Subject: Servo motor for our belt-driven axes

We build linear axes for a large maker of packaging machines. The contract is renewed every year, and each exchange on site counts against us. The mounting must therefore stay as it is, and our service staff must be able to change the encoder without disturbing bearings or winding.

We need a permanent-magnet AC servo motor, shaft height 48, with holding brake and absolute encoder, 20,000 a year. It gives 3 Nm at standstill, 2.6 Nm at 3000 rpm and 10.5 Nm in short peaks. Our drive has a 600 V link and supplies 3 A continuously, 8 A briefly. Some axes are vertical, so the brake must hold 3 Nm with the power off. After a power cut the motor must still know its position over 3,000 turns. Rotor inertia stays under 4 kg cm².

The flange is IEC 60072 FF100: pilot 80 j6, 3 mm high, and four M6 screws on a 100 mm circle, put in from the motor's side. The shaft end is 19 k6 x 40 with M6 centre thread and a 6 x 6 x 32 key, balanced to G2.5 with a half key. The belt pulls 450 N at the middle of the shaft end, with up to 150 N along it. Bearings should last 20,000 hours at 3000 rpm.

There is room for 230 mm behind the flange and 100 mm above the shaft axis. Mass is at most 6 kg. Our cables end in an M23 size 1 power plug and an RJ45 signal plug with 24 V. The power cable must be able to leave left, right or toward the flange.

The motor works in dust and splashes (IP64), in still air at 40 °C, without a fan. The drive must read the winding temperature, with protective separation to EN 61800-5-1.

The maker should be an ordinary motor works with winding, pressing, machining and painting, and suppliers for castings, forgings, sheet metal, plastics, rubber, profiles and electronics.

**Design reasoning**

**1. What the belt and the drive ask for**

- The front bearing sits 39 mm behind the belt's pull and the rear one 134.5 mm further back. The front bearing carries 450 × 173.5 / 134.5 = 580 N, the rear one 130 N.
- Power is 2.6 Nm × 314 rad/s = 820 W. Without a fan, copper loss decides the size.
- The peak of 10.5 Nm loads the keys and the hold on the stator.

**2. A cross-shaped body, so that the M6 screws can be reached**

The mounting holes lie 50 mm from the axis on the diagonals. A full 96 mm square body would cover them. I cut four notches along the whole body. At the flange they reach in to about 44 mm from the axis, and a 10 mm screw head needs 45.

The price is stator diameter. The shell's notches come within 46 mm of the axis, so an 85 mm bore leaves 3.4 mm of wall.

**3. Twelve teeth, eight poles**

Each tooth carries one coil. A distributed winding would cross over itself at the ends and lengthen the motor; these heads stand only 9.5 mm out of the stack.

- With 0.9 T in the gap, a pole carries 0.63 mWb over the 55 mm stack. With a winding factor of 0.866 and a skew factor of 0.966, 90 V per 1000 rpm takes 332 turns a phase, or 83 a coil.
- At 3000 rpm the winding makes 270 V. The terminals then need about 300 V at 1.9 A, and the link gives 600 / √2 = 424 V; the 7.6 A peak would need about 460 V.
- In 0.5 mm wire a phase is 52 m long: 0.0175 × 52 / 0.196 = 4.6 ohms.
- A 45 mm stack would need 22% more turns of thinner wire in the same slots, and about 30% more copper loss.

Sixteen N33UH magnets, 3 mm thick, lie in two rows offset by 7.5°. Cogging repeats every 15°, so the rows oppose each other. A 0.3 mm glass band holds the magnets and leaves a 0.5 mm running gap. Eight 6 mm holes in the core take about 0.3 kg cm² off the inertia.

**4. Holding a hot stator in aluminium**

The 6063 shell is shrunk on the stack with 0.08 mm of interference, which gives the heat a direct way out. Aluminium outgrows steel by about 0.001 mm per kelvin on this diameter, so the grip is gone some 80 K above room temperature. A key on the stack, 4.7 mm wide in a 5 mm groove, then carries the torque: 10.5 Nm / 43.4 mm = 240 N. Adhesive fills its play.

**5. The brake beside the fixed bearing**

A permanent-magnet brake holds 4 Nm without current. Its gap is 0.25 mm. In the rear shield, some 120 mm from the fixed bearing, an 80 K rise would change that gap by 120 × 80 × 11.5e-6 = 0.11 mm. I put it in the front shield, where steel body and steel shaft grow from the same plane. A shim behind the hub sets the gap.

**6. Bearings and shaft**

A 6204 in front is fixed by a retainer and a circlip. A 6202 behind slides against a wave spring of about 85 N.

- Front bearing: 0.56 × 580 + 1.85 × (150 + 85) = 760 N. With a 12.7 kN rating that gives 4,700 million turns, or 26,000 hours.
- The C45 shaft sees its highest bending in the grinding relief under the front bearing's rear edge: 130 N × 129.5 mm / 740 mm³ = 23 MPa. In the sharper circlip groove, 450 × 32 / 673 = 21 MPa, times a notch factor of 4, is 86 MPa; C45 endures about 250.

**7. Two sets of screws, so that the stator closes first**

One set of M5 screws from flange to rear shield would be about 145 mm long, and taking off the front would loosen everything. I add a short ring between front shield and shell. Four M5 x 90 tie ring, shell and rear shield together. Four M5 x 55 then hold the front shield to the ring. The stator is a closed unit before the rotor goes in.

The brake's leads run through a channel in the shell to a socket in the ring. The brake's plug enters it as the front shield closes, led by a 5 mm spigot and a dowel.

**8. Encoder and board behind everything else**

The hollow-shaft encoder (24 bits a turn, 4096 turns) has its own bearings. Bolted rigidly, it would fight the shaft's run-out. A 0.3 mm steel flexure gives an estimated 40 N/mm, so 0.05 mm of run-out costs 2 N.

The interface board stands on spacers over the encoder, so its plugs are reached in the open. I expect about 100 °C in the cap and take board parts rated to 125 °C and an encoder rated to 120 °C.

**9. Leads and plugs**

The power connector swivels 135° each way from straight ahead, and its stops keep it off the signal plug. Phase leads drop through its pad to a comb on the wiring ring right beneath. The Pt1000 sits in a closed plastic well, which separates it from the winding.

**10. Keeping water out**

- Flange sealant on the three housing joints, on lands about 3 mm wide.
- A fluororubber shaft seal on a hardened sleeve.
- A gasket under the cap and O-rings in the connector.
- Copper rings under all screws that pass into the housing from the flange or the ring's pockets.

**Making it at 20,000 a year**

- Front shield, stator ring, rear shield, cap: A380 die castings with draft and cored holes, machined at fits, joints, screw seats, holes and threads.
- Shell: 6063 extrusion with channel, key groove and screw holes in the profile; sawn and bored.
- Laminations: 110 of each a motor, M400-50A coated with bonding varnish, progressive dies.
- End insulators, wiring ring: moulded PPS-GF40, for a winding at an estimated 130 to 140 °C.
- Shaft, seal sleeve: turned and ground. Balance rings: turned 6061.
- Retainer, flexure: stamped stainless. Gasket, labels: die cut. Board: four-layer FR4.
- Bought: brake, encoder, bearings, seals, connectors, magnets, wire, slot liners and wedges, screws.

**Assembly**

1. Bond the stack, fit liners and insulators, wind, push in wedges, fit wiring ring and sensor, impregnate.
2. Heat the shell to 150 °C and drop it on until its shoulder meets the stack.
3. Pin on the ring, fit the brake's socket, then add the rear shield and tie screws.
4. Press the front balance ring and the core on the shaft, bond the magnets, press on the rear ring, wind the band.
5. Build bearing, retainer and brake into the front shield.
6. Choose the shim, press on the brake's hub, balance with putty, then add rear bearing, front shield, circlip, sleeve and shaft seal.
7. Guide this group into the stator and tighten the flange screws.
8. Fit connector, encoder, board and cap.

To change an encoder, take off cap, board, spacers, nut and two flexure screws. Bearings and winding are not touched. Slots in the flexure trim the new encoder's angle by 2° each way.

**Check against the brief**

- Standstill 3 Nm: to be tested. Ideally 1.49 Nm/A × 2.2 A = 3.3 Nm; I expect about 3.1.
- 2.6 Nm at 3000 rpm, 40 °C, no fan: to be tested on the customer's plate.
- Peak 10.5 Nm: to be tested. Saturation puts it at an estimated 7.6 A, close to the drive's 8 A; up to what speed it is needed has to be asked.
- Holding 3 Nm: 4 Nm rated, but not shown hot, nor with 150 N pushing the shaft back against the 85 N spring, which widens the gap; the brake's maker must confirm both.
- Position over 3,000 turns: met, 4096.
- Inertia under 4 kg cm²: met by calculation, about 3.4.
- Flange, shaft end and screw access: met, with 10 mm socket heads; there is no room for washers, so the customer must confirm that the present screws have none.
- Balance G2.5: to be tested; each rotor is spun with a half key and corrected in two planes.
- Bearing life: met by calculation, 26,000 hours. Grease and seal: to be tested.
- Length 230 mm: met, 206. Height 100 mm: met for the motor, 90; the signal plug has 48 mm above its socket, to be tested; if that is too little, the socket must be turned. Mass 6 kg: met, 5.3.
- Plugs and cable directions: met.
- Encoder change: met with the motor off the axis. In place the cap needs 206 + 36 = 242 mm to clear the board's plugs; the customer must say whether that is free.
- Winding temperature to the drive: met, through the board; the Pt1000's lag behind 1.5 mm of plastic is still to be measured.
- IP64 and the sensor's separation: to be tested.

Trade-offs I accept:

- Inductance is low, an estimated 18 mH, so the board must store the measured value for the drive.
- Each motor needs its own brake shim.
- The connector's screws are reached only by swinging the elbow to two positions.

design.py (build123d, millimetres) builds the pieces and their assembly, and ends with product, the parts list, where each made piece names the folder of its shop programs. Its other words: bodies: what moves as one, the first standing still; joins: how the copies of a body hold; joints: a tree, each at 0 in the pose drawn; holds_by: the pair that keeps a setting, or hand, or load; flexible: thin and springy; stops: copies that meet at the end of a range; cables: drawn only; order: each copy with the way it comes from, and how far; show: about six seconds of the product at work; stands: false if it is held, hung or bolted down; mounted: what a wall, door or bench holds; in_place: wound, tied or threaded where it sits; carries: the load of its use; yearly: how many are made in a year; spec: the ratings, loads, sizes and flows of such a product; drives: what moves each axis. Part 1 of 3:

FILE: design.py
"""Permanent-magnet AC servo motor, shaft height 48, 3 Nm, with holding brake and absolute encoder.

Pieces are built with z along the shaft, from the flange toward the encoder, and y toward the connectors.
"""

import math
from functools import cache

from build123d import *


# Stations along the shaft, from the flange face
FLANGE_T = 7.5
RING_Z = 52
SHELL_Z = 72
REAR_Z = 132
GASKET_Z = 165
END_Z = 206
GASKET_T, GASKET_SHEET = 0.5, 0.6  # squeezed and free
CAP_Z = GASKET_Z + GASKET_T
RING_L, SHELL_L, REAR_L, CAP_L = SHELL_Z - RING_Z, REAR_Z - SHELL_Z, GASKET_Z - REAR_Z, END_Z - CAP_Z

# The body's cross-shaped section
HALF = 48
ARM, FRONT_ARM = 30, 29.2
NOTCH_R, SHELL_NOTCH_R = 6, 8.5
EDGE_R = 2
PANEL_W, PANEL_DEPTH, PANEL_END = 36, 0.8, 62

# Castings
STOCK = 0.5  # on machined faces
LEAD_IN = 0.5
CAST_R = 1.5
BOSS_DRAFT = 4
CORED_LEAD_D = 3.9  # under an M5 core hole

# Screws: pitch, clearance hole, head diameter, key size
PITCH = {2.5: 0.45, 3: 0.5, 4: 0.7, 5: 0.8, 6: 1, 8: 1.25}
CLEAR = {2.5: 2.7, 3: 3.4, 4: 4.5, 5: 5.5, 6: 6.6}
HEAD = {2.5: 4.5, 3: 5.5, 4: 7, 5: 8.5}
SOCKET = {2.5: 2, 3: 2.5, 4: 3, 5: 4}

# Flange, IEC 60072 FF100: pilot 80 j6, four holes for M6
PILOT_D, PILOT_H = 80, 3
BOLT_CIRCLE, MOUNT_SINK_D = 100, 7.4
FLANGE_FLAT, FLANGE_BOW_R, FLANGE_CORNER_R = 14, 90, 8
FLANGE_DRAFT, FRONT_DRAFT = 2, 0.8
FLANGE_STEP, FLANGE_BLEND_R = 0.1, 1
RECESS_D, RECESS_Z, RECESS_DRAFT = 75, 11, 3
RIM_D, RIM_Z = 44, 1
HUB_D, HUB_Z = 49, 3
HUB_SCREW_R, HUB_SCREW_ANGLE, HUB_SCREW_Z, HUB_BOSS_D, HUB_SPOT_D = 27, 70, 8, 9, 8
HUB_RING = (7.9, 4.2, 1)  # DIN 7603 A, seals the hole of a hub screw
LONG_SCREW_X, LONG_SCREW_Y = 41, 23
LONG_SCREW_RING = (8.9, 5.2, 1)  # DIN 7603 A, keeps the holes of the flange screws and tie screws dry
FLANGE_SCREW_Z, FLANGE_SPOT_D = 7, 11
SPOT_NOTCH_W, SPOT_NOTCH_DEPTH = 6, 1.5  # where a screw's seat breaks through the flange's rim
WEB_T, FRONT_WEB_T = 4, 3.2
BEARING_HUB_D = 55
BRAKE_PILOT_D, BRAKE_PILOT_Z, PILOT_LUG_W, PILOT_LUG_DRAFT = 65.04, 33, 6, 2.3  # four bored lugs centre retainer and brake
DOWEL_D, DOWEL_L, DOWEL_DEPTH, DOWEL_PLAY = 4, 12, 5, 0.1  # one clocks the brake, one the stator ring
BRAKE_DOWEL_ANGLE, RING_DOWEL, RING_DOWEL_DEPTH = 110, (0, -41.2), 7.5
RIB_T, RIB_H = 3.5, 8
LAND_D = 37  # between seal and bearing
BRAKE_ROOM_DRAFT = 1.6
FRONT_BAY, FRONT_BAY_Z, FRONT_BAY_HALF, DOWEL_RIB = 43, 5, 14.5, 6.4
CORE_D, CORE_PLACE, CORE_END = 7.8, (40.1, 23.2), 3.5  # cored holes in the arms

# Stator ring; its two joints, and that of the rear shield, close metal on metal with flange sealant, on lands 3 wide or more
RING_DRAFT = 1.2
RING_BAND_D, RING_BAND_L = 92, 3  # stands out in the notches
TIE_POCKET_L, TIE_POCKET_R, TIE_SPOT_D = 9, 4.8, 9.3
TIE_SEAT = TIE_POCKET_L + STOCK
SPIGOT_D, SPIGOT_L, SPIGOT_BORE, SPIGOT_PLAY = 76, 5, 70, 0.04
ROOM_D, ARM_ROOM, ARM_ROOM_W, ARM_ROOM_R = 80.5, 45, 32, 4  # room round the winding heads
PIN_D, PIN_L, PIN_DEPTH = 6, 12, 5
FLANGE_THREAD = 12

# Stator shell, shrunk on the stack, which stops on its shoulder; the collars of ring and rear shield centre in its two bores
SHELL_BORE, SHOULDER_BORE, SHOULDER_L = 85, 83, 2.2
COLLAR_L, COLLAR_LEAD_IN = 1.9, 0.3  # leaves 0.9 behind the stack, whose height varies by a sheet
CHANNEL_Y, CHANNEL_W = 42.7, 4.5  # for the brake leads
STACK_KEY_W, STACK_KEY_Y, STACK_KEY_PLAY = 5, 44.5, 0.3  # carries the torque when the warm shell lets go

# Rear shield: z, half width, half arm, notch radius and edge radius of its sections
REAR_SECTIONS = [(-STOCK, HALF, ARM, SHELL_NOTCH_R, EDGE_R), (REAR_L / 2, 47.6, 29.65, SHELL_NOTCH_R, 2.6), (REAR_L + STOCK, 46.9, 29.2, 9, 4)]
REAR_EDGE_R = 3
PAD_W, PAD_L, PAD_Y = 32, 30, 49
LEAD_HOLE_D, LEAD_HOLE_DEPTH, LEAD_WAY_W, PAD_UNDERSIDE = 16, 12, 14, 40.4
REAR_HUB_D, REAR_HUB_Z, REAR_HOLE_D = 42, 14, 18
CAP_PILOT_D, CAP_PILOT_H, CAP_PILOT_BORE = 57, 3, 51
TIE_THREAD, CAP_THREAD, PAD_THREAD, EARTH_THREAD = 11, 8, 6, 8
TIE_THREAD_Z, TIE_HOLE_D = 10, 7
EARTH_R, EARTH_ANGLE, EARTH_Z = 32, 165, 19
LUG_T, LUG_L, EARTH_WASHER_T = 0.8, 11, 0.5  # earth lug
LEAD_SLEEVE_L, LEAD_SLEEVE_T = 9, 0.7
GROMMET_R, GROMMET_D = 33, 5

# Encoder cap
CAP_D, CAP_DRAFT, CAP_SHOULDER = 81, 1.5, 31.5
CAP_END_D, CAP_WALL = 64, 3
CAP_SCREW_R, CAP_SCREW_ANGLES, CAP_LUG_T, FLUTE_R = 35, (40, 140, 220, 320), 5, 3.8
SLIT_ANGLES, SLIT_W, SLIT_DEPTH = (8, 172), 4, 1.6
TOWER_W, TOWER_L, TOWER_Z, TOWER_Y, TOWER_R = 22, 22, 19, 44, 4

# Signal socket: a metal collar on the tower, with the RJ45 at the bottom of a well in which the plug's hood seals
JACK_COLLAR_H = 8
JACK_WELL_W, JACK_WELL_L, JACK_WELL_DEPTH = 18, 17, 4
JACK_CATCH_W, JACK_CATCH_H, JACK_CATCH_DEPTH, JACK_CATCH_LEDGE = 10, 3, 1, 2.5  # for the hood's two latches
JACK_W, JACK_L, JACK_SPIGOT_L, JACK_DEPTH = 16.5, 15.5, 6, 16
JACK_END = JACK_WELL_DEPTH + JACK_DEPTH
JACK_POLES, JACK_PITCH, JACK_WIRE, JACK_TAIL_Y, JACK_TAIL_L = 8, 1.02, 0.4, 2.6, 1.5

# Stator: 12 teeth, 83 turns of 0.5 wire on each, in star: 90 V per 1000 rpm, about 4.6 ohms a phase
STACK_L, SHEET = 55, 0.5
STACK_Z = SHELL_Z + SHOULDER_L
STACK_END = STACK_Z + STACK_L
STATOR_D = SHELL_BORE + 0.08
SHEETS = round(STACK_L / SHEET)
TEETH, TOOTH_W, STATOR_BORE = 12, 7.5, 51.6
SLOT_MOUTH, SLOT_NECK, SLOT_START, SLOT_END, SLOT_R = 2.5, 26.8, 28, 37.5, 0.6
PEG_X, PEG_D, PEG_L = 38.2, 2, 2
PEG_HOLE_D = PEG_D + 0.2
LINER_T, LINER_LIP, LINER_OVERHANG = 0.25, 2.6, 4.5  # the overhang is the creepage from coil to stack
COIL_IN, COIL_KNEE, COIL_OUT, COIL_TIP, COIL_HEAD = 28.4, 36.2, 37.1, 1.2, 4  # 30 mm2 a side, of which the turns take 25
NEEDLE_LANE = 2.2  # between two coils; the slot wedge fills it after winding
WEDGE_HEAD, WEDGE_OVERHANG = 5.6, 8.5
INSULATOR_D, INSULATOR_WALL, FENCE_W = 79.4, 1.6, 8.4
SADDLE_CAP, SADDLE_R = 1, 0.5  # the cap juts over the liners' ends and keeps them in place
INSULATOR_T = LINER_OVERHANG + SADDLE_CAP
INSULATOR_H = INSULATOR_T + COIL_HEAD
NOTCH_ANGLES, NOTCH_W, NOTCH_DEPTH = (15, 135, 225), 3, 2  # clock the wiring ring

# Wiring ring on the rear winding head: a groove for each phase and one for the star point
WIRING_D, WIRING_T = 78, 1.5
GROOVE_R, GROOVE_W, GROOVE_WALL, GROOVE_H = 28.6, 1.2, 1, 2.5
GROOVES = [GROOVE_R + k * (GROOVE_W + GROOVE_WALL) for k in range(4)]
FIRST_TEETH, COIL_END_ANGLE = (2, 3, 4), 5  # of U, V and W, under the connector's pad
COMB_Y, COMB_T, COMB_H, COMB_SLOTS, COMB_SLOT_W, COMB_FLOOR = 37, 2, 9, (3, 0, -3), 1.4, 6.5  # grips the phase leads
SENSOR_L, SENSOR_T, SENSOR_R = 6, 2, 36.1
WELL_H, WELL_WALL, WELL_PLAY = 9, 1.3, 0.2  # the sensor's closed well is its protective separation, EN 61800-5-1: 1.2 solid, 7 through air

# Rotor: 8 poles in two rows, offset against cogging
POLES, SKEW = 8, 7.5
CORE_OD, CORE_FLAT, CORE_BORE = 48.4, 22, 24
CORE_HOLE_D, CORE_HOLE_R = 6, 18  # keep the inertia low
TAB_W, TAB_H = 5.9, 1.5
MAGNET_W, MAGNET_T, MAGNET_EDGE, MAGNET_L = 16, 3, 1.1, STACK_L / 2
BAND_T = 0.3
BALANCE_D, BALANCE_BORE, BALANCE_T, BALANCE_RIM, BALANCE_L = 46, 23.98, 5, 2, 9  # one at each end of the core
PUTTY_T, PUTTY_ARC = 5, 16  # a pellet under a ring's rim
PUTTY = ((50, 66, 82, 98, 114, 130), (90,))  # angles in the front and the rear ring that offset the keyways; each rotor gets its own, to G2.5

# Bearings (bore, outside, width), seal and sleeve
FRONT_BEARING, FRONT_BEARING_Z = (20, 47, 14), 12  # 6204, fixed
REAR_BEARING, REAR_BEARING_Z = (15, 35, 11), 148  # 6202, floating
RETAINER_Z = FRONT_BEARING_Z + FRONT_BEARING[2]
HUB_FACE_Z = RETAINER_Z - 0.2  # short of the bearing, so that the retainer clamps its outer ring
RETAINER_D, RETAINER_BORE, RETAINER_T = 64.8, 41, 2
SPRING_Z, SPRING_ROOM, SPRING_T, SPRING_PRELOAD = REAR_BEARING_Z + REAR_BEARING[2], 2, 0.5, 0.8  # about 85 N
REAR_SEAT_D = REAR_BEARING[1] + 0.02
SEAL_D, SEAL_W = 40, 7  # DIN 3760, 24 x 40 x 7
SLEEVE_D, SLEEVE_BORE, SLEEVE_Z, SLEEVE_L, SLEEVE_EDGE = 24, 19.98, 0.5, 10, 0.4
CLIP_T, CLIP_GROOVE_D, CLIP_GROOVE_W = 1.2, 19, 1.3  # DIN 471

# Holding brake, drawn released
BRAKE_Z = RETAINER_Z + RETAINER_T
BRAKE_D, BRAKE_L, BRAKE_BODY_L, BRAKE_BORE, BRAKE_GAP, BRAKE_THREAD = 65, 32, 24.5, 38, 0.25, 10
BRAKE_HUB_D, BRAKE_HUB_BORE, BRAKE_HUB_L = 36, 26, 16
BOBBIN_D, BOBBIN_BORE, BOBBIN_L, BOBBIN_WALL, BOBBIN_Z = 58, 45, 11, 0.8, 12.5  # between the two poles
BRAKE_WINDOW_W, BRAKE_WINDOW_L = 4, 5  # for the leads
ARMATURE_D, ARMATURE_T = 61, 3.5
SHIM_D, SHIM_T = 37, 0.5  # DIN 988, chosen from 0.1 to 1 in steps of 0.05 to set the gap

# The brake's plug enters its socket in the stator ring as the front shield closes, outside the spigot and so away from the armature
BRAKE_PLUG_Y, BRAKE_PLUG_W, BRAKE_PLUG_T, BRAKE_PLUG_PITCH, BRAKE_PLUG_ENTRY = 40.6, 8, 2.4, 2.5, 4.5
BRAKE_PLUG_Z, BRAKE_PLUG_FOOT = 39.5, 7
BRAKE_SOCKET_W, BRAKE_SOCKET_T, BRAKE_SOCKET_L, BRAKE_SOCKET_PLAY = 12, 4, 8, 0.2
EAR_T, EAR_X, EAR_Y = 1.5, 9.5, 40

# Encoder and its flexure: two blades along y and two along x, which give 40 N/mm across the shaft and 650 Nm/rad round it
FLEXURE_Z, FLEXURE_T = GASKET_Z + CAP_PILOT_H, 0.3
FLEXURE_FOOT, FLEXURE_HAND = (19.6, -14.7), (-6.5, 13.5)  # screwed to the shield and to the encoder
FLEXURE_SCREW_R, FLEXURE_TURN = math.hypot(*FLEXURE_FOOT), -math.degrees(math.atan2(*FLEXURE_FOOT[::-1]))
BLADE_W, BLADE_GAP, FLEXURE_BORE = 1.5, 1.2, 15.2
FLEXURE_SLOT = 2  # trims the encoder's angle by 2 degrees each way once its nut is tight
ENCODER_D, ENCODER_L, ENCODER_PAD, ENCODER_PLUG_Z, ENCODER_PLUG_ANGLE = 37.5, 20, 0.7, 9, 203
ENCODER_RECESS_D, ENCODER_RECESS = 21, 5  # takes the nut; the hub stands proud of its floor, so that the washer runs free
ENCODER_HUB_D, ENCODER_BORE, ENCODER_HUB_Z, ENCODER_HUB_L = 14, 10, 167, 18
WASHER_Z, WASHER_T, NUT_T = ENCODER_HUB_Z + ENCODER_HUB_L, 1.6, 4

# Interface board: on spacers over the shaft's end, with its parts and plugs toward the cap
SPACER_L, SPACER_AF, SPACER_THREAD = 25, 5, 6
BOARD_D, BOARD_W, BOARD_NOTCH_R, BOARD_T, BOARD_Z = 62, 54, 8.8, 1.6, FLEXURE_Z + SPACER_L
BOARD_SCREW_R, BOARD_SCREW_ANGLES = 24, (105, 160, 292, 340)
PLUGS = {"link": (-5.7, -20.3, 180, 8), "encoder": (-20.4, -4.4, 270, 6), "sensor": (20.4, 1, 90, 2)}  # x, y, turn, poles
PLUG_PITCH, PLUG_H, PLUG_OUT = 2, 6.4, 9

# Shaft: end to DIN 748, 19 k6 x 40, with a DIN 332 M6 centre thread and a DIN 6885 keyway
SHAFT_D, SHAFT_OUT, SHAFT_END = 19.01, 40, 192
CENTRE_THREAD, CENTRE_SINK_D = 16, 9
REAR_CENTRE_D = 2.5
KEY_W, KEY_L, KEY_Z, KEY_DEPTH, KEY_ANGLE = 6, 32, -20, 3.5, 30
KEYWAY_W = 5.97  # P9, grips the key
BRAKE_KEY_L, BRAKE_KEY_Z = 12, 51.5
SHAFT_STEPS = {  # diameter, from, to
    "end": (SHAFT_D, -SHAFT_OUT, 0),
    "front seat": (FRONT_BEARING[0] + 0.01, 0, RETAINER_Z),
    "front shoulder": (25, RETAINER_Z, BRAKE_Z + BRAKE_L - BRAKE_HUB_L),
    "brake seat": (BRAKE_HUB_BORE + 0.03, BRAKE_Z + BRAKE_L - BRAKE_HUB_L, BRAKE_Z + BRAKE_L + SHIM_T),
    "collar": (29, BRAKE_Z + BRAKE_L + SHIM_T, STACK_Z - BALANCE_T),
    "core seat": (CORE_BORE + 0.04, STACK_Z - BALANCE_T, STACK_END + BALANCE_T + 0.5),
    "rear shoulder": (19, STACK_END + BALANCE_T + 0.5, REAR_BEARING_Z),
    "rear seat": (REAR_BEARING[0] + 0.01, REAR_BEARING_Z, SPRING_Z + 1),
    "encoder shoulder": (13, SPRING_Z + 1, ENCODER_HUB_Z),
    "encoder seat": (ENCODER_BORE - 0.02, ENCODER_HUB_Z, WASHER_Z - 3),
    "thread": (8, WASHER_Z - 3, SHAFT_END),
}
RELIEF_W, RELIEF_DEPTH = 2, 0.2  # for the grinding wheel
SHAFT_GROOVES = [  # root diameter, from, width
    (CLIP_GROOVE_D, FRONT_BEARING_Z - CLIP_GROOVE_W, CLIP_GROOVE_W),
    *[(SHAFT_STEPS[s][0] - 2 * RELIEF_DEPTH, SHAFT_STEPS[s][2] - RELIEF_W, RELIEF_W) for s in ("front seat", "brake seat")],
    *[(SHAFT_STEPS[s][0] - 2 * RELIEF_DEPTH, SHAFT_STEPS[s][1], RELIEF_W) for s in ("core seat", "rear seat", "encoder seat")],
    (6.3, SHAFT_STEPS["thread"][1], 2.6),  # thread relief
]
KEYWAYS = [  # middle, length, height of the floor above the axis
    (KEY_Z, KEY_L, round(SHAFT_D) / 2 - KEY_DEPTH),
    (BRAKE_KEY_Z, BRAKE_KEY_L, BRAKE_HUB_BORE / 2 - KEY_DEPTH),
    (STACK_Z + (STACK_L + BALANCE_T) / 2, STACK_L + BALANCE_T + KEY_W + 1, CORE_BORE / 2 - TAB_H - 0.2),
]

# Power connector, M23 size 1; heights from its pad, lengths from its swivel axis
CONNECTOR_Z, CONNECTOR_TURN = 147, 8
BASE_W, BASE_T, BASE_H, BASE_SCREWS = 28, 5, 11, 22.6
NECK_D, BARREL_D, BARREL_H, BARREL_L, ELBOW_BACK = 25, 28, 27, 20, 17
NOSE_D, NOSE_BORE, NOSE_END = 23, 21, 37
SWIVEL_D, SWIVEL_L, PASSAGE_D = 21, 7, 16
SWIVEL_RANGE = (-53, 217)  # 135 each way from straight ahead, which keeps the power plug off the signal plug
SWIVEL_SEAL_Z, SWIVEL_RING_Z, SWIVEL_WIRE = 9, 7, 0.8  # a snap ring keeps the elbow in its base
STOP_ARC, STOP_H = (360 - SWIVEL_RANGE[1] + SWIVEL_RANGE[0]) / 2, 1.5
BASE_GROOVE = (24, 19.8, 1.15)  # outside, bore and depth, for an O-ring 20 x 1.5
NOSE_START = 15
NOSE_FLATS, SEAM_W = 3, 0.4
COVER_SEAMS = [((5, 22.5), (-6.5, 32.5), (-10, 32)), ((5, 21), (-1, 23), (-8.5, 18))]  # length and height
CONTACT_D, CONTACT_R, CONTACT_START, CONTACT_END = 2, 5.5, 13, 35

# Labels: width, length and station of the middle
LABEL_T = 0.1
RATING_LABEL = (40, 28, 89)
APPROVAL_LABEL = (33, 59, 102.4)
DOT_D, DOT_Z = 21, 22
WARNING_SIDE, WARNING_AHEAD, WARNING_Y = 18, 3, -9  # ahead of the middle of the rear shield


def lean(depth, angle):
    return depth * math.tan(math.radians(angle))


def polar(r, angle):
    return r * math.cos(math.radians(angle)), r * math.sin(math.radians(angle))


def four(x, y):
    return [(x, y), (-y, x), (-x, -y), (y, -x)]


def drill_depth(d, thread):
    return thread + 3 * PITCH[d]


MOUNT_HOLES = four(*polar(BOLT_CIRCLE / 2, 45))
HUB_SCREWS = four(*polar(HUB_SCREW_R, HUB_SCREW_ANGLE))
FLANGE_SCREWS = four(LONG_SCREW_X, -LONG_SCREW_Y)
TIE_SCREWS = four(LONG_SCREW_X, LONG_SCREW_Y)
PINS = FLANGE_SCREWS[:1]
CAP_SCREWS = [polar(CAP_SCREW_R, angle) for angle in CAP_SCREW_ANGLES]
FLEXURE_SCREWS = four(FLEXURE_SCREW_R, 0)[::2]
ENCODER_SCREWS = four(*FLEXURE_HAND)[::2]
BOARD_SCREWS = [polar(BOARD_SCREW_R, angle) for angle in BOARD_SCREW_ANGLES]
CONNECTOR_SCREWS = four(BASE_SCREWS / 2, BASE_SCREWS / 2)
EAR_SCREWS = [(-EAR_X, EAR_Y), (EAR_X, EAR_Y)]
BRAKE_DOWEL = polar(HUB_SCREW_R, BRAKE_DOWEL_ANGLE)
EARTH = polar(EARTH_R, EARTH_ANGLE)
GROMMET = (GROMMET_R, 0)
JACK_TAILS = [((k - (JACK_POLES - 1) / 2) * JACK_PITCH, JACK_TAIL_Y) for k in range(JACK_POLES)]
CONTACTS = {name: polar(CONTACT_R, 90 - 72 * k) for k, name in enumerate(("PE", "brake +", "brake -", "U", "V"))} | {"W": (0, 0)}
TOOTH_PITCH = 360 / TEETH
SLOT_HALF = [lean(x, TOOTH_PITCH / 2) - TOOTH_W / 2 / math.cos(math.pi / TEETH) for x in (SLOT_START, SLOT_END)]
SLOT_SIDE = [(STATOR_BORE / 2 - 1, SLOT_MOUTH / 2, 0.3), (SLOT_NECK, SLOT_MOUTH / 2, 0.3), (SLOT_START, SLOT_HALF[0], 0.3), (SLOT_END, SLOT_HALF[1], SLOT_R)]
SLOT = [(x, -y, r) for x, y, r in SLOT_SIDE] + SLOT_SIDE[::-1]
PHASE_TEETH = [[first - 3 * k for k in range(TEETH // 3)] for first in FIRST_TEETH]
COIL_ENDS = [  # where each coil's start and finish rise through the wiring ring: radius and angle
    [((r, tooth * TOOTH_PITCH + COIL_END_ANGLE), (GROOVES[-1] if tooth == teeth[-1] else r, tooth * TOOTH_PITCH - COIL_END_ANGLE)) for tooth in teeth]
    for r, teeth in zip(GROOVES, PHASE_TEETH)]
FORWARD = Rot(0, 180, 0)


# Sketches and tools that several pieces share

def turns(angles):
    return [Rot(0, 0, angle) for angle in angles]


def turned_by(corners, angle):
    c, s = polar(1, angle)
    return [(x * c - y * s, x * s + y * c, *rest) for x, y, *rest in corners]


def outline(corners, plane=Plane.XY):
    """A closed outline through corners (x, y), or (x, y, radius) where they are rounded."""
    backward = sum(a[0] * b[1] - a[1] * b[0] for a, b in zip(corners, corners[1:] + corners[:1])) < 0
    with BuildSketch(plane) as sketch:
        Polygon(*[c[:2] for c in (corners[::-1] if backward else corners)], align=None)
        for radius in sorted({c[2] for c in corners if len(c) == 3}):
            fillet([v for v in sketch.vertices() if any(c[2:] == (radius,) and math.dist((v.X, v.Y), c[:2]) < 1e-4 for c in corners)], radius)
    return sketch.sketch


def half_section(*corners):
    """An outline of corners (r, z), to be revolved about the axis."""
    return outline(list(corners), Plane.XZ)


def disc(d):
    with BuildSketch() as sketch:
        Circle(d / 2)
    return sketch.sketch


def patch(x0, x1, y0, y1, radius):
    with BuildSketch() as sketch:
        with Locations(((x0 + x1) / 2, (y0 + y1) / 2)):
            RectangleRounded(x1 - x0, y1 - y0, radius)
    return sketch.sketch


def spoke(r0, r1, width):
    with BuildSketch() as sketch:
        SlotCenterPoint(((r0 + r1) / 2, 0), (r1, 0), width)
    return sketch.sketch


def cross(half=HALF, arm=ARM, notch=NOTCH_R, edge=EDGE_R):
    return [c for k in range(4) for c in turned_by([(half, arm, edge), (arm, arm, notch), (arm, half, edge)], 90 * k)]


def drafted(sketch, start, end, angle, tip=0):
    """The sketch drawn out from z = start to z = end, narrowing by the draft angle, with an edge radius at its tip."""
    way = math.copysign(1, end - start)
    with BuildPart() as prism:
        extrude(Pos(0, 0, start) * sketch, end - start)
        draft([f for f in prism.faces() if abs(f.normal_at().Z) < 0.5], Plane((0, 0, start), z_dir=(0, 0, way)), angle)
        if tip:
            fillet(prism.edges().filter_by_position(Axis.Z, end - 0.01, end + 0.01), tip)
    return prism.part


def drilled(d, depth):
    """A blind hole down from z = 0 with the drill's point."""
    with BuildPart() as hole:
        revolve(half_section((0, 0), (d / 2, 0), (d / 2, -depth), (0, -depth - lean(d / 2, 20))), Axis.Z)
    return hole.part


def tapped(d, thread):
    with BuildPart() as hole:
        add(drilled(d - PITCH[d], drill_depth(d, thread)))
        extrude(disc(d), -thread)
    return hole.part


def tube(outside, bore, length, edge=0):
    with BuildPart() as part:
        with BuildSketch():
            Circle(outside / 2)
            Circle(bore / 2, mode=Mode.SUBTRACT)
        extrude(amount=length)
        if edge:
            chamfer(part.edges().filter_by(GeomType.CIRCLE), edge)
    return part.part


def winding_room(mouth, floor, angle, top=((ARM_ROOM, ARM_ROOM_W),)):
    """The room round a winding head: a bore with a bay in each arm."""
    with BuildPart() as room:
        add(drafted(disc(ROOM_D), mouth, floor, angle, 1))
        for turn, reach, width in [(90, *bay) for bay in top] + [(turn, ARM_ROOM - 1, ARM_ROOM_W) for turn in (0, 180, 270)]:
            add(drafted(patch(ROOM_D / 4, reach, -width / 2, width / 2, ARM_ROOM_R), mouth, floor, angle, 1), rotation=(0, 0, turn))
    return room.part


def side_panel(floor, start, end, angle):
    return drafted(patch(floor, HALF + 10, -PANEL_W / 2 - 0.5, PANEL_W / 2 + 0.5, 1.5), start, end, angle)


# Housing

def flange_outline():
    with BuildSketch() as barrel:
        with BuildLine():
            Line((HALF, 0), (HALF, FLANGE_FLAT))
            bow = JernArc((HALF, FLANGE_FLAT), (0, 1), FLANGE_BOW_R, 25)
            Line(bow @ 1, (0, (bow @ 1).Y))
            mirror(about=Plane.YZ)
            mirror(about=Plane.XZ)
        make_face()
    with BuildSketch() as sketch:
        add(barrel.sketch)
        add(barrel.sketch, rotation=90, mode=Mode.INTERSECT)
        fillet([v for v in sketch.vertices() if abs(abs(v.X) - abs(v.Y)) < 0.01], FLANGE_CORNER_R)
    return sketch.sketch


# Turned contours (r, z) of the front shield, each in the direction of the cut
PILOT_CUT = [(PILOT_D / 2 - LEAD_IN, -PILOT_H), (PILOT_D / 2, LEAD_IN - PILOT_H), (PILOT_D / 2, 0), (62, 0)]
SEAL_CUT = [(SEAL_D / 2 + LEAD_IN, RIM_Z), (SEAL_D / 2, RIM_Z + LEAD_IN), (SEAL_D / 2, RIM_Z + SEAL_W), (LAND_D / 2 - 1, RIM_Z + SEAL_W)]
BRAKE_PILOT_CUT = [(BRAKE_PILOT_D / 2 + LEAD_IN, BRAKE_PILOT_Z), (BRAKE_PILOT_D / 2, BRAKE_PILOT_Z - LEAD_IN), (BRAKE_PILOT_D / 2, HUB_FACE_Z),
                   (FRONT_BEARING[1] / 2 - 1, HUB_FACE_Z)]
FRONT_SEAT_CUT = [(FRONT_BEARING[1] / 2 + 0.3, HUB_FACE_Z), (FRONT_BEARING[1] / 2, HUB_FACE_Z - 0.3), (FRONT_BEARING[1] / 2, FRONT_BEARING_Z),
                  (LAND_D / 2, FRONT_BEARING_Z), (LAND_D / 2, SEAL_W)]
REGISTER_CUT = [(SPIGOT_D / 2 + LEAD_IN, RING_Z), (SPIGOT_D / 2, RING_Z - 1), (SPIGOT_D / 2, RING_Z - SPIGOT_L - 0.5), (SPIGOT_BORE / 2, RING_Z - SPIGOT_L - 0.5)]


@cache
def front_shield_casting():
    back, web = RING_Z + STOCK, RECESS_Z + FRONT_WEB_T
    shrink = FLANGE_STEP + lean(back - FLANGE_T, FRONT_DRAFT)
    hub_end, waist = RETAINER_Z + STOCK, FRONT_BEARING_Z + STOCK
    with BuildSketch() as section:
        add(flange_outline())
        offset(amount=-FLANGE_STEP)
        with PolarLocations(0, 4):
            add(patch(FRONT_ARM, 70, FRONT_ARM, 70, NOTCH_R), mode=Mode.SUBTRACT)
        fillet([v for v in section.vertices() if round(min(abs(v.X), abs(v.Y)), 2) == FRONT_ARM and max(abs(v.X), abs(v.Y)) > 40], CAST_R)
    with BuildPart() as bays:  # keep the wall of each arm even, down into the flange
        with Locations(*turns((0, 90, 180))):
            add(drafted(patch(ROOM_D / 4, FRONT_BAY, -FRONT_BAY_HALF, FRONT_BAY_HALF, 3), back, FRONT_BAY_Z, 1.4))
        for left, right in ((-FRONT_BAY_HALF, -DOWEL_RIB / 2), (DOWEL_RIB / 2, FRONT_BAY_HALF)):
            add(drafted(patch(left, right, -FRONT_BAY, -ROOM_D / 4, 2), back, FRONT_BAY_Z, 1.4))
        add(drafted(disc(RECESS_D + 3.4), FRONT_BAY_Z - 1, web + CAST_R + 1, RECESS_DRAFT), mode=Mode.SUBTRACT)
        add(drafted(disc(BRAKE_D + 4), web, back + 1, 0.5), mode=Mode.SUBTRACT)
    with BuildPart() as casting:
        # Body, blended into the back of the flange
        add(drafted(section.sketch, FLANGE_T, back, FRONT_DRAFT))
        extrude(disc(3 * HALF), FLANGE_T)
        fillet(casting.faces().filter_by(Plane.XY).sort_by(Axis.Z)[1].inner_wires()[0].edges(), FLANGE_BLEND_R)
        add(drafted(flange_outline(), FLANGE_T, back + 1, FRONT_DRAFT), mode=Mode.INTERSECT)
        add(drafted(flange_outline(), FLANGE_T, -STOCK, FLANGE_DRAFT))
        add(drafted(disc(PILOT_D + 2 * STOCK + 0.2), -STOCK, -PILOT_H - STOCK, RECESS_DRAFT))
        with PolarLocations(0, 2):
            add(side_panel(HALF - shrink - PANEL_DEPTH, back, FLANGE_T + 2.5, FRONT_DRAFT), mode=Mode.SUBTRACT)
        # Recess round the seal hub
        mouth, floor = RECESS_D / 2 + lean(STOCK, RECESS_DRAFT), RECESS_D / 2 - lean(PILOT_H + RECESS_Z, RECESS_DRAFT)
        seal, land = SEAL_D / 2 - 0.3, LAND_D / 2 - 0.3
        revolve(half_section(
            (0, -PILOT_H - STOCK), (mouth, -PILOT_H - STOCK), (floor, RECESS_Z, 0.8),
            (HUB_D / 2 + lean(RECESS_Z - HUB_Z, BOSS_DRAFT), RECESS_Z, CAST_R), (HUB_D / 2, HUB_Z, 0.8), (RIM_D / 2 + 0.3, HUB_Z, 0.8), (RIM_D / 2, RIM_Z),
            (seal, RIM_Z), (seal - 0.5, RIM_Z + SEAL_W - STOCK), (land, RIM_Z + SEAL_W - STOCK), (land - 0.4, waist), (0, waist)), Axis.Z, mode=Mode.SUBTRACT)
        # Brake room and bearing hub
        room, seat = SPIGOT_D / 2 - STOCK, FRONT_BEARING[1] / 2 - 0.3
        revolve(half_section(
            (0, back), (room, back), (room - lean(back - web, BRAKE_ROOM_DRAFT), web, 0.8),
            (BEARING_HUB_D / 2 + lean(hub_end - web, RECESS_DRAFT), web, CAST_R), (BEARING_HUB_D / 2, hub_end), (0, hub_end)), Axis.Z, mode=Mode.SUBTRACT)
        add(bays.part, mode=Mode.SUBTRACT)
        with Locations(*HUB_SCREWS):
            add(drafted(disc(HUB_BOSS_D + 1), RECESS_Z, HUB_SCREW_Z - STOCK, BOSS_DRAFT + 1))
            add(drafted(disc(HUB_BOSS_D + 1), web, hub_end, RECESS_DRAFT))
        # Boss of the brake's dowel, and ribs that end in the lugs of its pilot
        with Locations(BRAKE_DOWEL):
            add(drafted(disc(HUB_BOSS_D), web, hub_end, RECESS_DRAFT))
        lug = BRAKE_PILOT_D / 2 - 0.3 - lean(BRAKE_PILOT_Z - web, PILOT_LUG_DRAFT)
        with PolarLocations(0, 4, 45):
            add(drafted(spoke(BEARING_HUB_D / 2, lug + 1, RIB_T), web, web + RIB_H, BOSS_DRAFT))
            add(drafted(patch(lug, room + 2, -PILOT_LUG_W / 2, PILOT_LUG_W / 2, CAST_R), web, BRAKE_PILOT_Z, PILOT_LUG_DRAFT))
        # Cored holes
        add(drafted(disc(2 * seat), hub_end, waist, 2.6, 0.8), mode=Mode.SUBTRACT)
        with Locations(*MOUNT_HOLES):
            add(drafted(disc(CLEAR[6] - 0.3), -STOCK, FLANGE_T, 3.5), mode=Mode.SUBTRACT)
        with Locations(*FLANGE_SCREWS):
            add(drafted(disc(FLANGE_SPOT_D - 1), -STOCK, FLANGE_SCREW_Z - STOCK, BOSS_DRAFT), mode=Mode.SUBTRACT)
            add(drafted(disc(CLEAR[5] - 0.4), FLANGE_SCREW_Z - STOCK, waist, BOSS_DRAFT), mode=Mode.SUBTRACT)
            add(drafted(disc(CORE_D), back, waist, 1.55), mode=Mode.SUBTRACT)
        with Locations(*four(*CORE_PLACE)):
            add(drafted(disc(CORE_D), back, CORE_END, 1.4, 0.8), mode=Mode.SUBTRACT)
    return casting.part


def make_front_shield():
    with BuildPart() as shield:
        add(front_shield_casting())
        revolve(half_section((0, -5), (0, -PILOT_H), *PILOT_CUT, (62, -5)), Axis.Z, mode=Mode.SUBTRACT)
        revolve(half_section((0, RIM_Z), *SEAL_CUT, (0, RIM_Z + SEAL_W)), Axis.Z, mode=Mode.SUBTRACT)
        revolve(half_section((0, BRAKE_PILOT_Z), *BRAKE_PILOT_CUT[:-1], *FRONT_SEAT_CUT, (0, SEAL_W)), Axis.Z, mode=Mode.SUBTRACT)
        revolve(half_section((0, RING_Z + 1), (62, RING_Z + 1), (62, RING_Z), *REGISTER_CUT, (0, REGISTER_CUT[-1][1])), Axis.Z, mode=Mode.SUBTRACT)
        with Locations(*[Pos(x, y) * FORWARD for x, y in MOUNT_HOLES]):
            CounterSinkHole(CLEAR[6] / 2, MOUNT_SINK_D / 2, FLANGE_T + 1, 90)
        with Locations(*[Pos(x, y) * FORWARD for x, y in FLANGE_SCREWS]):
            CounterBoreHole(CLEAR[5] / 2, FLANGE_SPOT_D / 2, FLANGE_SCREW_Z, FRONT_BEARING_Z + 2)
        with Locations(*[Pos(x, y) * FORWARD for x, y in HUB_SCREWS]):
            CounterBoreHole(CLEAR[4] / 2, HUB_SPOT_D / 2, HUB_SCREW_Z, RETAINER_Z + 1)
        with BuildSketch():
            with PolarLocations(0, 4):
                add(Pos(0, -LONG_SCREW_Y) * spoke(LONG_SCREW_X, HALF + 2, SPOT_NOTCH_W))
        extrude(amount=SPOT_NOTCH_DEPTH, mode=Mode.SUBTRACT)
        with Locations((*BRAKE_DOWEL, HUB_FACE_Z), (*RING_DOWEL, RING_Z)):
            add(drilled(DOWEL_D, DOWEL_DEPTH), mode=Mode.SUBTRACT)
    return shield.part


SPIGOT_R = (SPIGOT_D - SPIGOT_PLAY) / 2
SPIGOT_CUT = [(SPIGOT_R - LEAD_IN, -SPIGOT_L), (SPIGOT_R, LEAD_IN - SPIGOT_L), (SPIGOT_R, 0), (58, 0)]


def collar_cut(bore):
    r = (bore - SPIGOT_PLAY) / 2
    return [(r - COLLAR_LEAD_IN, -COLLAR_L), (r, COLLAR_LEAD_IN - COLLAR_L), (r, 0), (58, 0)]


COLLAR_CUT = collar_cut(SHELL_BORE)
RING_COLLAR_CUT = [(r, RING_L - z) for r, z in collar_cut(SHOULDER_BORE)]


@cache
def stator_ring_casting():
    back, front = RING_L + STOCK, -SPIGOT_L - STOCK
    pocket_r = TIE_POCKET_R + lean(TIE_POCKET_L - front, RECESS_DRAFT)
    with BuildPart() as casting:
        add(drafted(outline(cross()), back, -STOCK, RING_DRAFT))
        add(drafted(disc(SPIGOT_D + 2 * STOCK), -STOCK, front, 2.2))
        add(drafted(disc(RING_BAND_D), back, RING_L - RING_BAND_L, RECESS_DRAFT, 0.5))
        add(drafted(disc(SHOULDER_BORE + 2 * STOCK), back, back + COLLAR_L, RECESS_DRAFT))
        with PolarLocations(0, 2):
            add(side_panel(HALF - lean(back + STOCK, RING_DRAFT) - PANEL_DEPTH, -STOCK, PANEL_END - RING_Z, FLANGE_DRAFT), mode=Mode.SUBTRACT)
        # Open pockets for the heads of the tie screws
        with PolarLocations(0, 4):
            add(drafted(patch(LONG_SCREW_X - pocket_r, 60, LONG_SCREW_Y - pocket_r, 40, pocket_r), front, TIE_POCKET_L, RECESS_DRAFT), mode=Mode.SUBTRACT)
        add(winding_room(back + COLLAR_L, WEB_T, 2.3), mode=Mode.SUBTRACT)
        add(drafted(disc(SPIGOT_BORE), WEB_T, front, 3.2), mode=Mode.SUBTRACT)
        # Cored leads for the drills
        with Locations(*FLANGE_SCREWS):
            for mouth in (-STOCK, back):
                add(drafted(disc(CORED_LEAD_D), mouth, RING_L / 2, 3.1), mode=Mode.SUBTRACT)
        with Locations(*TIE_SCREWS):
            add(drafted(disc(CLEAR[5] - 0.4), back, TIE_POCKET_L, 3.1), mode=Mode.SUBTRACT)
    return casting.part


def make_stator_ring():
    with BuildPart() as ring:
        add(stator_ring_casting())
        revolve(half_section((0, RING_L + 5), (0, RING_L + COLLAR_L), *RING_COLLAR_CUT, (58, RING_L + 5)), Axis.Z, mode=Mode.SUBTRACT)
        revolve(half_section((0, -7), (0, -SPIGOT_L), *SPIGOT_CUT, (58, -7)), Axis.Z, mode=Mode.SUBTRACT)
        with Locations(*[Pos(x, y) * FORWARD for x, y in TIE_SCREWS]):
            CounterBoreHole(CLEAR[5] / 2, TIE_SPOT_D / 2, TIE_SEAT)
        with Locations(*[Pos(x, y) * FORWARD for x, y in FLANGE_SCREWS]):
            CounterBoreHole((5 - PITCH[5]) / 2, 5 / 2, FLANGE_THREAD)  # M5
        with Locations(*[(x, y, RING_L) for x, y in PINS]):
            add(drilled(PIN_D, PIN_DEPTH), mode=Mode.SUBTRACT)
        with Locations(Pos(*RING_DOWEL) * FORWARD):
            add(drilled(DOWEL_D + DOWEL_PLAY, RING_DOWEL_DEPTH), mode=Mode.SUBTRACT)
        # Window and two M2.5 for the brake's socket
        with BuildSketch():
            with Locations((0, BRAKE_PLUG_Y)):
                SlotOverall(BRAKE_SOCKET_W, BRAKE_SOCKET_T)
            with Locations(*EAR_SCREWS):
                Circle(2.5 / 2)
        extrude(amount=WEB_T + 1, mode=Mode.SUBTRACT)
    return ring.part


REAR_WALL_Z = REAR_L - WEB_T
REAR_SEAT_CUT = [(REAR_SEAT_D / 2 + LEAD_IN, REAR_HUB_Z), (REAR_SEAT_D / 2, REAR_HUB_Z + 1), (REAR_SEAT_D / 2, REAR_WALL_Z), (REAR_HOLE_D / 2 - 0.5, REAR_WALL_Z)]
CAP_PILOT_R = CAP_PILOT_D / 2 - 0.05
CAP_PILOT_CUT = [(CAP_PILOT_R - LEAD_IN, REAR_L + CAP_PILOT_H), (CAP_PILOT_R, REAR_L + CAP_PILOT_H - LEAD_IN), (CAP_PILOT_R, REAR_L), (58, REAR_L)]
PAD = Plane((0, PAD_Y, CONNECTOR_Z - REAR_Z), x_dir=(1, 0, 0), z_dir=(0, 1, 0))


@cache
def rear_shield_casting():
    back, pilot = REAR_L + STOCK, REAR_L + CAP_PILOT_H + STOCK
    with BuildSketch() as well:
        Circle(CAP_PILOT_BORE / 2)
        for places in (FLEXURE_SCREWS, BOARD_SCREWS):
            with Locations(*places):
                Circle(3.5, mode=Mode.SUBTRACT)
        offset(amount=-CAST_R)
        offset(amount=CAST_R)
    with BuildPart() as casting:
        loft([outline(cross(*sizes), Plane.XY.offset(z)) for z, *sizes in REAR_SECTIONS])
        fillet(casting.faces().sort_by(Axis.Z)[-1].edges(), REAR_EDGE_R)
        add(drafted(patch(-PAD_W / 2, PAD_W / 2, ROOM_D / 2, PAD_Y + 0.8, 1), -STOCK, PAD_L, 1))
        add(drafted(disc(SHELL_BORE + 2 * STOCK), -STOCK, -STOCK - COLLAR_L, RECESS_DRAFT))
        add(winding_room(-STOCK - COLLAR_L, REAR_WALL_Z, 1.8, ((ARM_ROOM, LEAD_WAY_W), (PAD_UNDERSIDE, ARM_ROOM_W + 3))), mode=Mode.SUBTRACT)
        add(drafted(patch(-PAD_W / 2 - 2, PAD_W / 2 + 2, ROOM_D / 4, HALF, 1), -STOCK - COLLAR_L, -STOCK, 7), mode=Mode.SUBTRACT)
        # Bearing hub with ribs to the bosses of the cap screws
        seat, foot = REAR_SEAT_D / 2 - 0.3, REAR_HUB_D / 2 + 0.7
        revolve(half_section((0, REAR_WALL_Z + 1), (foot + 2, REAR_WALL_Z + 1), (foot + 2, REAR_WALL_Z), (foot, REAR_WALL_Z, CAST_R),
                             (REAR_HUB_D / 2, REAR_HUB_Z, 0.8), (seat, REAR_HUB_Z),
                             (seat - 0.65, REAR_WALL_Z - STOCK, 0.8), (0, REAR_WALL_Z - STOCK)), Axis.Z)
        with Locations(*turns(CAP_SCREW_ANGLES)):
            add(drafted(spoke(REAR_HUB_D / 2, CAP_SCREW_R, RIB_T), REAR_WALL_Z, REAR_WALL_Z - RIB_H, BOSS_DRAFT))
            add(drafted(patch(CAP_SCREW_R - 4.4, ROOM_D / 2 + 2, -4.4, 4.4, 3), REAR_WALL_Z, EARTH_Z, RECESS_DRAFT))
        with Locations(EARTH):
            add(drafted(disc(HUB_BOSS_D + 1), REAR_WALL_Z, EARTH_Z, RECESS_DRAFT))
        # Pilot for the cap, with seats for the flexure and the board's spacers
        add(drafted(disc(CAP_PILOT_D + 2 * STOCK + 0.2), back, pilot, RECESS_DRAFT))
        add(drafted(well.sketch, pilot, REAR_L - STOCK, 5, 0.8), mode=Mode.SUBTRACT)
        add(drafted(disc(REAR_HOLE_D), REAR_WALL_Z - STOCK, REAR_L - STOCK, 5), mode=Mode.SUBTRACT)
        # Cored holes in the arms
        with Locations(*TIE_SCREWS):
            add(drafted(disc(TIE_HOLE_D), -STOCK, TIE_THREAD_Z, 3.1), mode=Mode.SUBTRACT)
            add(drafted(disc(CORED_LEAD_D), TIE_THREAD_Z, REAR_WALL_Z - 4, 2.2), mode=Mode.SUBTRACT)
        for place in FLANGE_SCREWS:
            with Locations(place):
                add(drafted(disc(PIN_D - 0.2 if place in PINS else TIE_HOLE_D), -STOCK, REAR_WALL_Z - 3, 1.9, 0.8), mode=Mode.SUBTRACT)
    return casting.part


def make_rear_shield():
    with BuildPart() as shield:
        add(rear_shield_casting())
        revolve(half_section((0, -5), (0, -COLLAR_L), *COLLAR_CUT, (58, -5)), Axis.Z, mode=Mode.SUBTRACT)
        revolve(half_section((0, REAR_HUB_Z), *REAR_SEAT_CUT, (0, REAR_WALL_Z)), Axis.Z, mode=Mode.SUBTRACT)
        revolve(half_section((0, REAR_L + 5), (0, REAR_L + CAP_PILOT_H), *CAP_PILOT_CUT, (58, REAR_L + 5)), Axis.Z, mode=Mode.SUBTRACT)
        split(bisect_by=PAD, keep=Keep.BOTTOM)
        with Locations(PAD):
            Hole(LEAD_HOLE_D / 2, LEAD_HOLE_DEPTH)
            with Locations(*CONNECTOR_SCREWS):
                add(tapped(3, PAD_THREAD), mode=Mode.SUBTRACT)
        with Locations(*[Pos(x, y, TIE_THREAD_Z) * FORWARD for x, y in TIE_SCREWS]):
            add(tapped(5, TIE_THREAD), mode=Mode.SUBTRACT)
        with Locations(*[Pos(x, y) * FORWARD for x, y in PINS]):
            add(drilled(PIN_D, PIN_DEPTH), mode=Mode.SUBTRACT)
        with Locations(Pos(*EARTH, EARTH_Z) * FORWARD):
            add(tapped(4, EARTH_THREAD), mode=Mode.SUBTRACT)
        with Locations(*[(x, y, REAR_L) for x, y in CAP_SCREWS]):
            add(tapped(4, CAP_THREAD), mode=Mode.SUBTRACT)
        with Locations(*[(x, y, REAR_L) for x, y in FLEXURE_SCREWS]):
            Hole(3 / 2, WEB_T + 1)  # M3
        with Locations(*[(x, y, REAR_L) for x, y in BOARD_SCREWS]):
            Hole(2.5 / 2, WEB_T + 1)  # M2.5
        with Locations((*GROMMET, REAR_L)):
            Hole(GROMMET_D / 2, WEB_T + 1)
    return shield.part


CAP_REGISTER_CUT = [(CAP_PILOT_D / 2 + 0.3, 0), (CAP_PILOT_D / 2, 0.3), (CAP_PILOT_D / 2, CAP_PILOT_H), (CAP_PILOT_D / 2 - 1.5, CAP_PILOT_H)]
TOWER = Plane((0, TOWER_Y, TOWER_Z), x_dir=(1, 0, 0), z_dir=(0, 1, 0))


@cache
def cap_room():
    mouth, roof = CAP_D / 2 - CAP_WALL, CAP_L - CAP_WALL
    with BuildPart() as room:
        revolve(turns(CAP_SCREW_ANGLES)[0] * half_section((0, -STOCK), (mouth, -STOCK), (mouth - lean(CAP_SHOULDER, 1.8), CAP_SHOULDER - 1, CAST_R),
                             (CAP_END_D / 2 - 1.5, roof, CAST_R), (0, roof)), Axis.Z)
        with Locations(*turns(CAP_SCREW_ANGLES)):
            add(drafted(spoke(CAP_SCREW_R, CAP_D, 2 * (FLUTE_R + 4.2)), roof + 1, -1, 1.7), mode=Mode.SUBTRACT)
    return room.part


@cache
def encoder_cap_casting():
    shoulder = CAP_D / 2 - lean(CAP_SHOULDER + STOCK, CAP_DRAFT)
    foot = 8
    flare = lean(foot, FLANGE_DRAFT)
    with BuildPart() as casting:
        revolve(turns(CAP_SCREW_ANGLES)[0] * half_section((0, -STOCK), (CAP_D / 2, -STOCK), (shoulder, CAP_SHOULDER, EDGE_R), (CAP_END_D / 2, CAP_L, EDGE_R), (0, CAP_L)), Axis.Z)
        # Flutes for the screws, and a narrow one on each side
        with Locations(*turns(CAP_SCREW_ANGLES)):
            add(drafted(spoke(CAP_SCREW_R, CAP_D, 2 * (FLUTE_R + lean(CAP_L - CAP_LUG_T, 1))), CAP_L + 1, CAP_LUG_T, 1), mode=Mode.SUBTRACT)
        with Locations(*turns(SLIT_ANGLES)):
            add(drafted(spoke(shoulder - SLIT_DEPTH + SLIT_W / 2 + 0.5, CAP_D, SLIT_W + 1.5), CAP_L + 1, CAP_LUG_T, 1), mode=Mode.SUBTRACT)
        # Tower of the signal socket
        with Locations(TOWER):
            add(drafted(patch(-TOWER_W / 2 - flare, TOWER_W / 2 + flare, -TOWER_L / 2 - flare, TOWER_L / 2 + flare, TOWER_R), -foot, 0, FLANGE_DRAFT))
        add(cap_room(), mode=Mode.SUBTRACT)
        with Locations(TOWER):
            add(drafted(jack_outline(0.6), 0, -foot - 2, RECESS_DRAFT), mode=Mode.SUBTRACT)
    return casting.part


def jack_outline(more):
    return patch(-JACK_W / 2 - more, JACK_W / 2 + more, -JACK_L / 2 - more, JACK_L / 2 + more, CAST_R)

def make_encoder_cap():
    with BuildPart() as cap:
        add(encoder_cap_casting())
        split(bisect_by=Plane.XY, keep=Keep.TOP)
        # The backs of the flutes centre the cap on the pilot
        revolve(half_section((0, 0), *CAP_REGISTER_CUT, (0, CAP_PILOT_H)), Axis.Z, mode=Mode.SUBTRACT)
        with Locations(*CAP_SCREWS):
            Hole(CLEAR[4] / 2, CAP_LUG_T + 1)
    return cap.part


def make_cap_gasket():
    with BuildPart() as gasket:
        with BuildSketch(mode=Mode.PRIVATE) as opening:
            Circle(CAP_D / 2 - CAP_WALL - 0.2)
            with Locations(*turns(CAP_SCREW_ANGLES)):
                add(spoke(CAP_SCREW_R, CAP_D, 12), mode=Mode.SUBTRACT)
        with BuildSketch():
            Circle(CAP_D / 2)
            add(opening.sketch, mode=Mode.SUBTRACT)
            with Locations(*CAP_SCREWS):
                Circle(CLEAR[4] / 2, mode=Mode.SUBTRACT)
        extrude(amount=GASKET_SHEET)
    return gasket.part


def make_bearing_retainer():
    with BuildPart() as retainer:
        add(tube(RETAINER_D, RETAINER_BORE, RETAINER_T))
        with Locations(*HUB_SCREWS):
            Hole(CLEAR[4] / 2)
        with Locations(BRAKE_DOWEL):
            Hole(DOWEL_D / 2 + DOWEL_PLAY)
    return retainer.part


# Stator

def stack_key(play=0):
    half = (STACK_KEY_W - play) / 2
    return patch(-half, half, play - STACK_KEY_Y, -ROOM_D / 2, 0.6)


def shell_profile():
    with BuildSketch() as profile:
        add(outline(cross(notch=SHELL_NOTCH_R)))
        Circle(SHOULDER_BORE / 2 - STOCK, mode=Mode.SUBTRACT)
        add(spoke(0, CHANNEL_Y, CHANNEL_W), rotation=90, mode=Mode.SUBTRACT)
        add(stack_key(), mode=Mode.SUBTRACT)
        with Locations(*TIE_SCREWS, *FLANGE_SCREWS):
            Circle(PIN_D / 2, mode=Mode.SUBTRACT)
    return profile.sketch


SHELL_CUT = [(SHELL_BORE / 2 + COLLAR_LEAD_IN, SHELL_L), (SHELL_BORE / 2, SHELL_L - COLLAR_LEAD_IN), (SHELL_BORE / 2, SHOULDER_L),
             (SHOULDER_BORE / 2, SHOULDER_L), (SHOULDER_BORE / 2, COLLAR_LEAD_IN), (SHOULDER_BORE / 2 + COLLAR_LEAD_IN, 0)]


def make_stator_shell():
    with BuildPart() as shell:
        extrude(shell_profile(), SHELL_L)
        revolve(half_section((0, SHELL_L), *SHELL_CUT, (0, 0)), Axis.Z, mode=Mode.SUBTRACT)
    return shell.part


def make_stator_lamination():
    with BuildPart() as lamination:
        with BuildSketch():
            Circle(STATOR_D / 2)
            add(stack_key(STACK_KEY_PLAY))
            Circle(STATOR_BORE / 2, mode=Mode.SUBTRACT)
            with PolarLocations(0, TEETH, TOOTH_PITCH / 2):
                add(outline(SLOT), mode=Mode.SUBTRACT)
            with PolarLocations(PEG_X, 2):
                Circle(PEG_HOLE_D / 2, mode=Mode.SUBTRACT)
        extrude(amount=SHEET)
    return lamination.part


LINER_BEND = 90 + TOOTH_PITCH / 2
LINER_BACK = SLOT_HALF[1] - lean(SLOT_R, LINER_BEND / 2)
LINER_LEG = turned_by([(SLOT_END - SLOT_R, LINER_BACK)], -TOOTH_PITCH / 2)[0][0] - COIL_IN + LINER_T


def make_slot_liner():
    """A channel of paper whose back lies on x = 0; its lips close over the coils."""
    with BuildPart() as liner:
        with BuildSketch():
            with BuildLine():
                ends = []
                for inset in (0, LINER_T):
                    Line((-inset, 0), (-inset, LINER_BACK))
                    bend = JernArc((-inset, LINER_BACK), (0, 1), SLOT_R - inset, LINER_BEND)
                    leg = PolarLine(bend @ 1, LINER_LEG - inset, 90 + LINER_BEND)
                    ends.append(PolarLine(leg @ 1, LINER_LIP - inset, 180 + LINER_BEND) @ 1)
                Line(*ends)
                mirror(about=Plane.XZ)
            make_face()
        extrude(amount=STACK_L + 2 * LINER_OVERHANG, dir=(0, 0, 1))
    return liner.part


def make_slot_wedge():
    """A T with x along the slot: its web parts the two phases, and its head closes the mouth under the liner's lips."""
    web, head = NEEDLE_LANE / 2 - 0.02, WEDGE_HEAD / 2

    def under_lip(y):
        return (COIL_IN - LINER_T - 0.03) / math.cos(math.pi / TEETH) - lean(y, TOOTH_PITCH / 2)

    side = [(SLOT_NECK + 0.1, web), (under_lip(head) - 0.6, head), (under_lip(head), head), (under_lip(web), web), (SLOT_END - LINER_T - 0.1, web)]
    with BuildPart() as wedge:
        extrude(outline([(x, -y) for x, y in side] + side[::-1]), STACK_L + 2 * WEDGE_OVERHANG)
    return wedge.part


def make_end_insulator():
    """Widest at the level of the liners' ends, where the mould parts."""
    outside, rim = INSULATOR_D / 2, INSULATOR_D / 2 - INSULATOR_WALL
    fence = COIL_IN - LINER_T - 0.1 - INSULATOR_WALL
    low, top = lean(LINER_OVERHANG, 1), lean(INSULATOR_H - LINER_OVERHANG, 1)
    with BuildPart() as tooth:
        add(drafted(patch(fence + 0.5, rim + 0.8, -TOOTH_W / 2, TOOTH_W / 2, 0.5), LINER_OVERHANG, 0, 1))
        with BuildSketch(Plane((fence + 1, 0, LINER_OVERHANG), x_dir=(0, 1, 0), z_dir=(1, 0, 0))) as cap:
            Rectangle(TOOTH_W + 2 * LINER_T, SADDLE_CAP, align=(Align.CENTER, Align.MIN))
            fillet(cap.vertices().group_by(Axis.Y)[-1], SADDLE_R)
        extrude(amount=rim - fence - 0.5)
        for end in (0, INSULATOR_H):
            add(drafted(patch(fence, fence + INSULATOR_WALL, -FENCE_W / 2, FENCE_W / 2, 0.5), LINER_OVERHANG, end, 1))
        hollow = TOOTH_W / 2 - INSULATOR_WALL
        add(drafted(patch(COIL_IN, PEG_X - PEG_D, -hollow, hollow, 1), 0, INSULATOR_T - INSULATOR_WALL, 1, 0.5), mode=Mode.SUBTRACT)
    with BuildPart() as insulator:
        revolve(half_section((rim + low, 0), (outside - low, 0), (outside, LINER_OVERHANG), (outside - top, INSULATOR_H),
                             (rim + top, INSULATOR_H), (rim, LINER_OVERHANG)), Axis.Z)
        with PolarLocations(0, TEETH):
            add(tooth.part)
        with PolarLocations(PEG_X, 2):
            add(drafted(disc(PEG_D), 0, -PEG_L, 2))
        with Locations(*turns(NOTCH_ANGLES)):
            add(drafted(patch(rim - 1, outside + 1, -NOTCH_W / 2, NOTCH_W / 2, 0.5), INSULATOR_H, INSULATOR_H - NOTCH_DEPTH, 1), mode=Mode.SUBTRACT)
    return insulator.part


def make_coil():
    """One tooth's winding, with x along the tooth and its middle at z = 0; its flanks leave the needle's lane."""
    width, length = TOOTH_W + 2 * LINER_T, STACK_L + 2 * INSULATOR_T
    flanks = [(x, lean(x, TOOTH_PITCH / 2) - NEEDLE_LANE / 2 / math.cos(math.pi / TEETH)) for x in (COIL_IN, COIL_KNEE)]
    with BuildPart() as coil:
        for x, half in (*flanks, (COIL_OUT, width / 2 + COIL_TIP)):
            with BuildSketch(Plane.YZ.offset(x - COIL_IN)):
                RectangleRounded(2 * half, length + 2 * COIL_HEAD, COIL_HEAD)
        loft(ruled=True)
        with BuildSketch(Plane.YZ):
            RectangleRounded(width, length, SADDLE_R)
        extrude(amount=COIL_OUT - COIL_IN, mode=Mode.SUBTRACT)
    return coil.part


def make_wiring_ring():
    bore, top, taper = GROOVES[0] - GROOVE_W / 2 - GROOVE_WALL, WIRING_T + GROOVE_H, lean(GROOVE_H, 1)
    walls = [c for k in range(len(GROOVES) + 1) for r in [bore + k * (GROOVE_W + GROOVE_WALL)]
             for c in ((r, WIRING_T), (r + taper, top), (r + GROOVE_WALL - taper, top), (r + GROOVE_WALL, WIRING_T))]
    across, along = SENSOR_T / 2 + WELL_PLAY, SENSOR_L / 2 + WELL_PLAY
    with BuildPart() as ring:
        revolve(half_section((bore, 0), *walls, (WIRING_D / 2 - taper, WIRING_T), (WIRING_D / 2, 0)), Axis.Z)
        with Locations(*turns(NOTCH_ANGLES)):
            add(drafted(patch(COIL_OUT + 0.3, WIRING_D / 2 - 0.1, 0.1 - NOTCH_W / 2, NOTCH_W / 2 - 0.1, 0.4), 0, 0.2 - NOTCH_DEPTH, 1))
        # Well of the sensor, shut toward the winding
        add(drafted(patch(SENSOR_R - across - WELL_WALL, SENSOR_R + across + WELL_WALL, -along - WELL_WALL, along + WELL_WALL, 1.5), WIRING_T, WELL_H, 0.6))
        flare = lean(WELL_H - WIRING_T, 0.6)
        add(drafted(patch(SENSOR_R - across - flare, SENSOR_R + across + flare, -along - flare, along + flare, 0.6), WELL_H, WIRING_T, 0.6), mode=Mode.SUBTRACT)
        # Comb for the phase leads
        reach = max(COMB_SLOTS) + COMB_SLOT_W / 2 + 1.6
        add(drafted(patch(-reach, reach, COMB_Y - COMB_T / 2, COMB_Y + COMB_T / 2, 0.5), WIRING_T, COMB_H, 1))
        with Locations(*[(x, COMB_Y) for x in COMB_SLOTS]):
            add(drafted(patch(-COMB_SLOT_W / 2, COMB_SLOT_W / 2, -COMB_T, COMB_T, 0.3), COMB_H, COMB_FLOOR, 1), mode=Mode.SUBTRACT)
        with BuildSketch():
            with Locations(*[polar(*end) for phase in COIL_ENDS for coil in phase for end in coil]):
                Circle(GROOVE_W / 2 - 0.05)
        extrude(amount=WIRING_T, mode=Mode.SUBTRACT)
    return ring.part
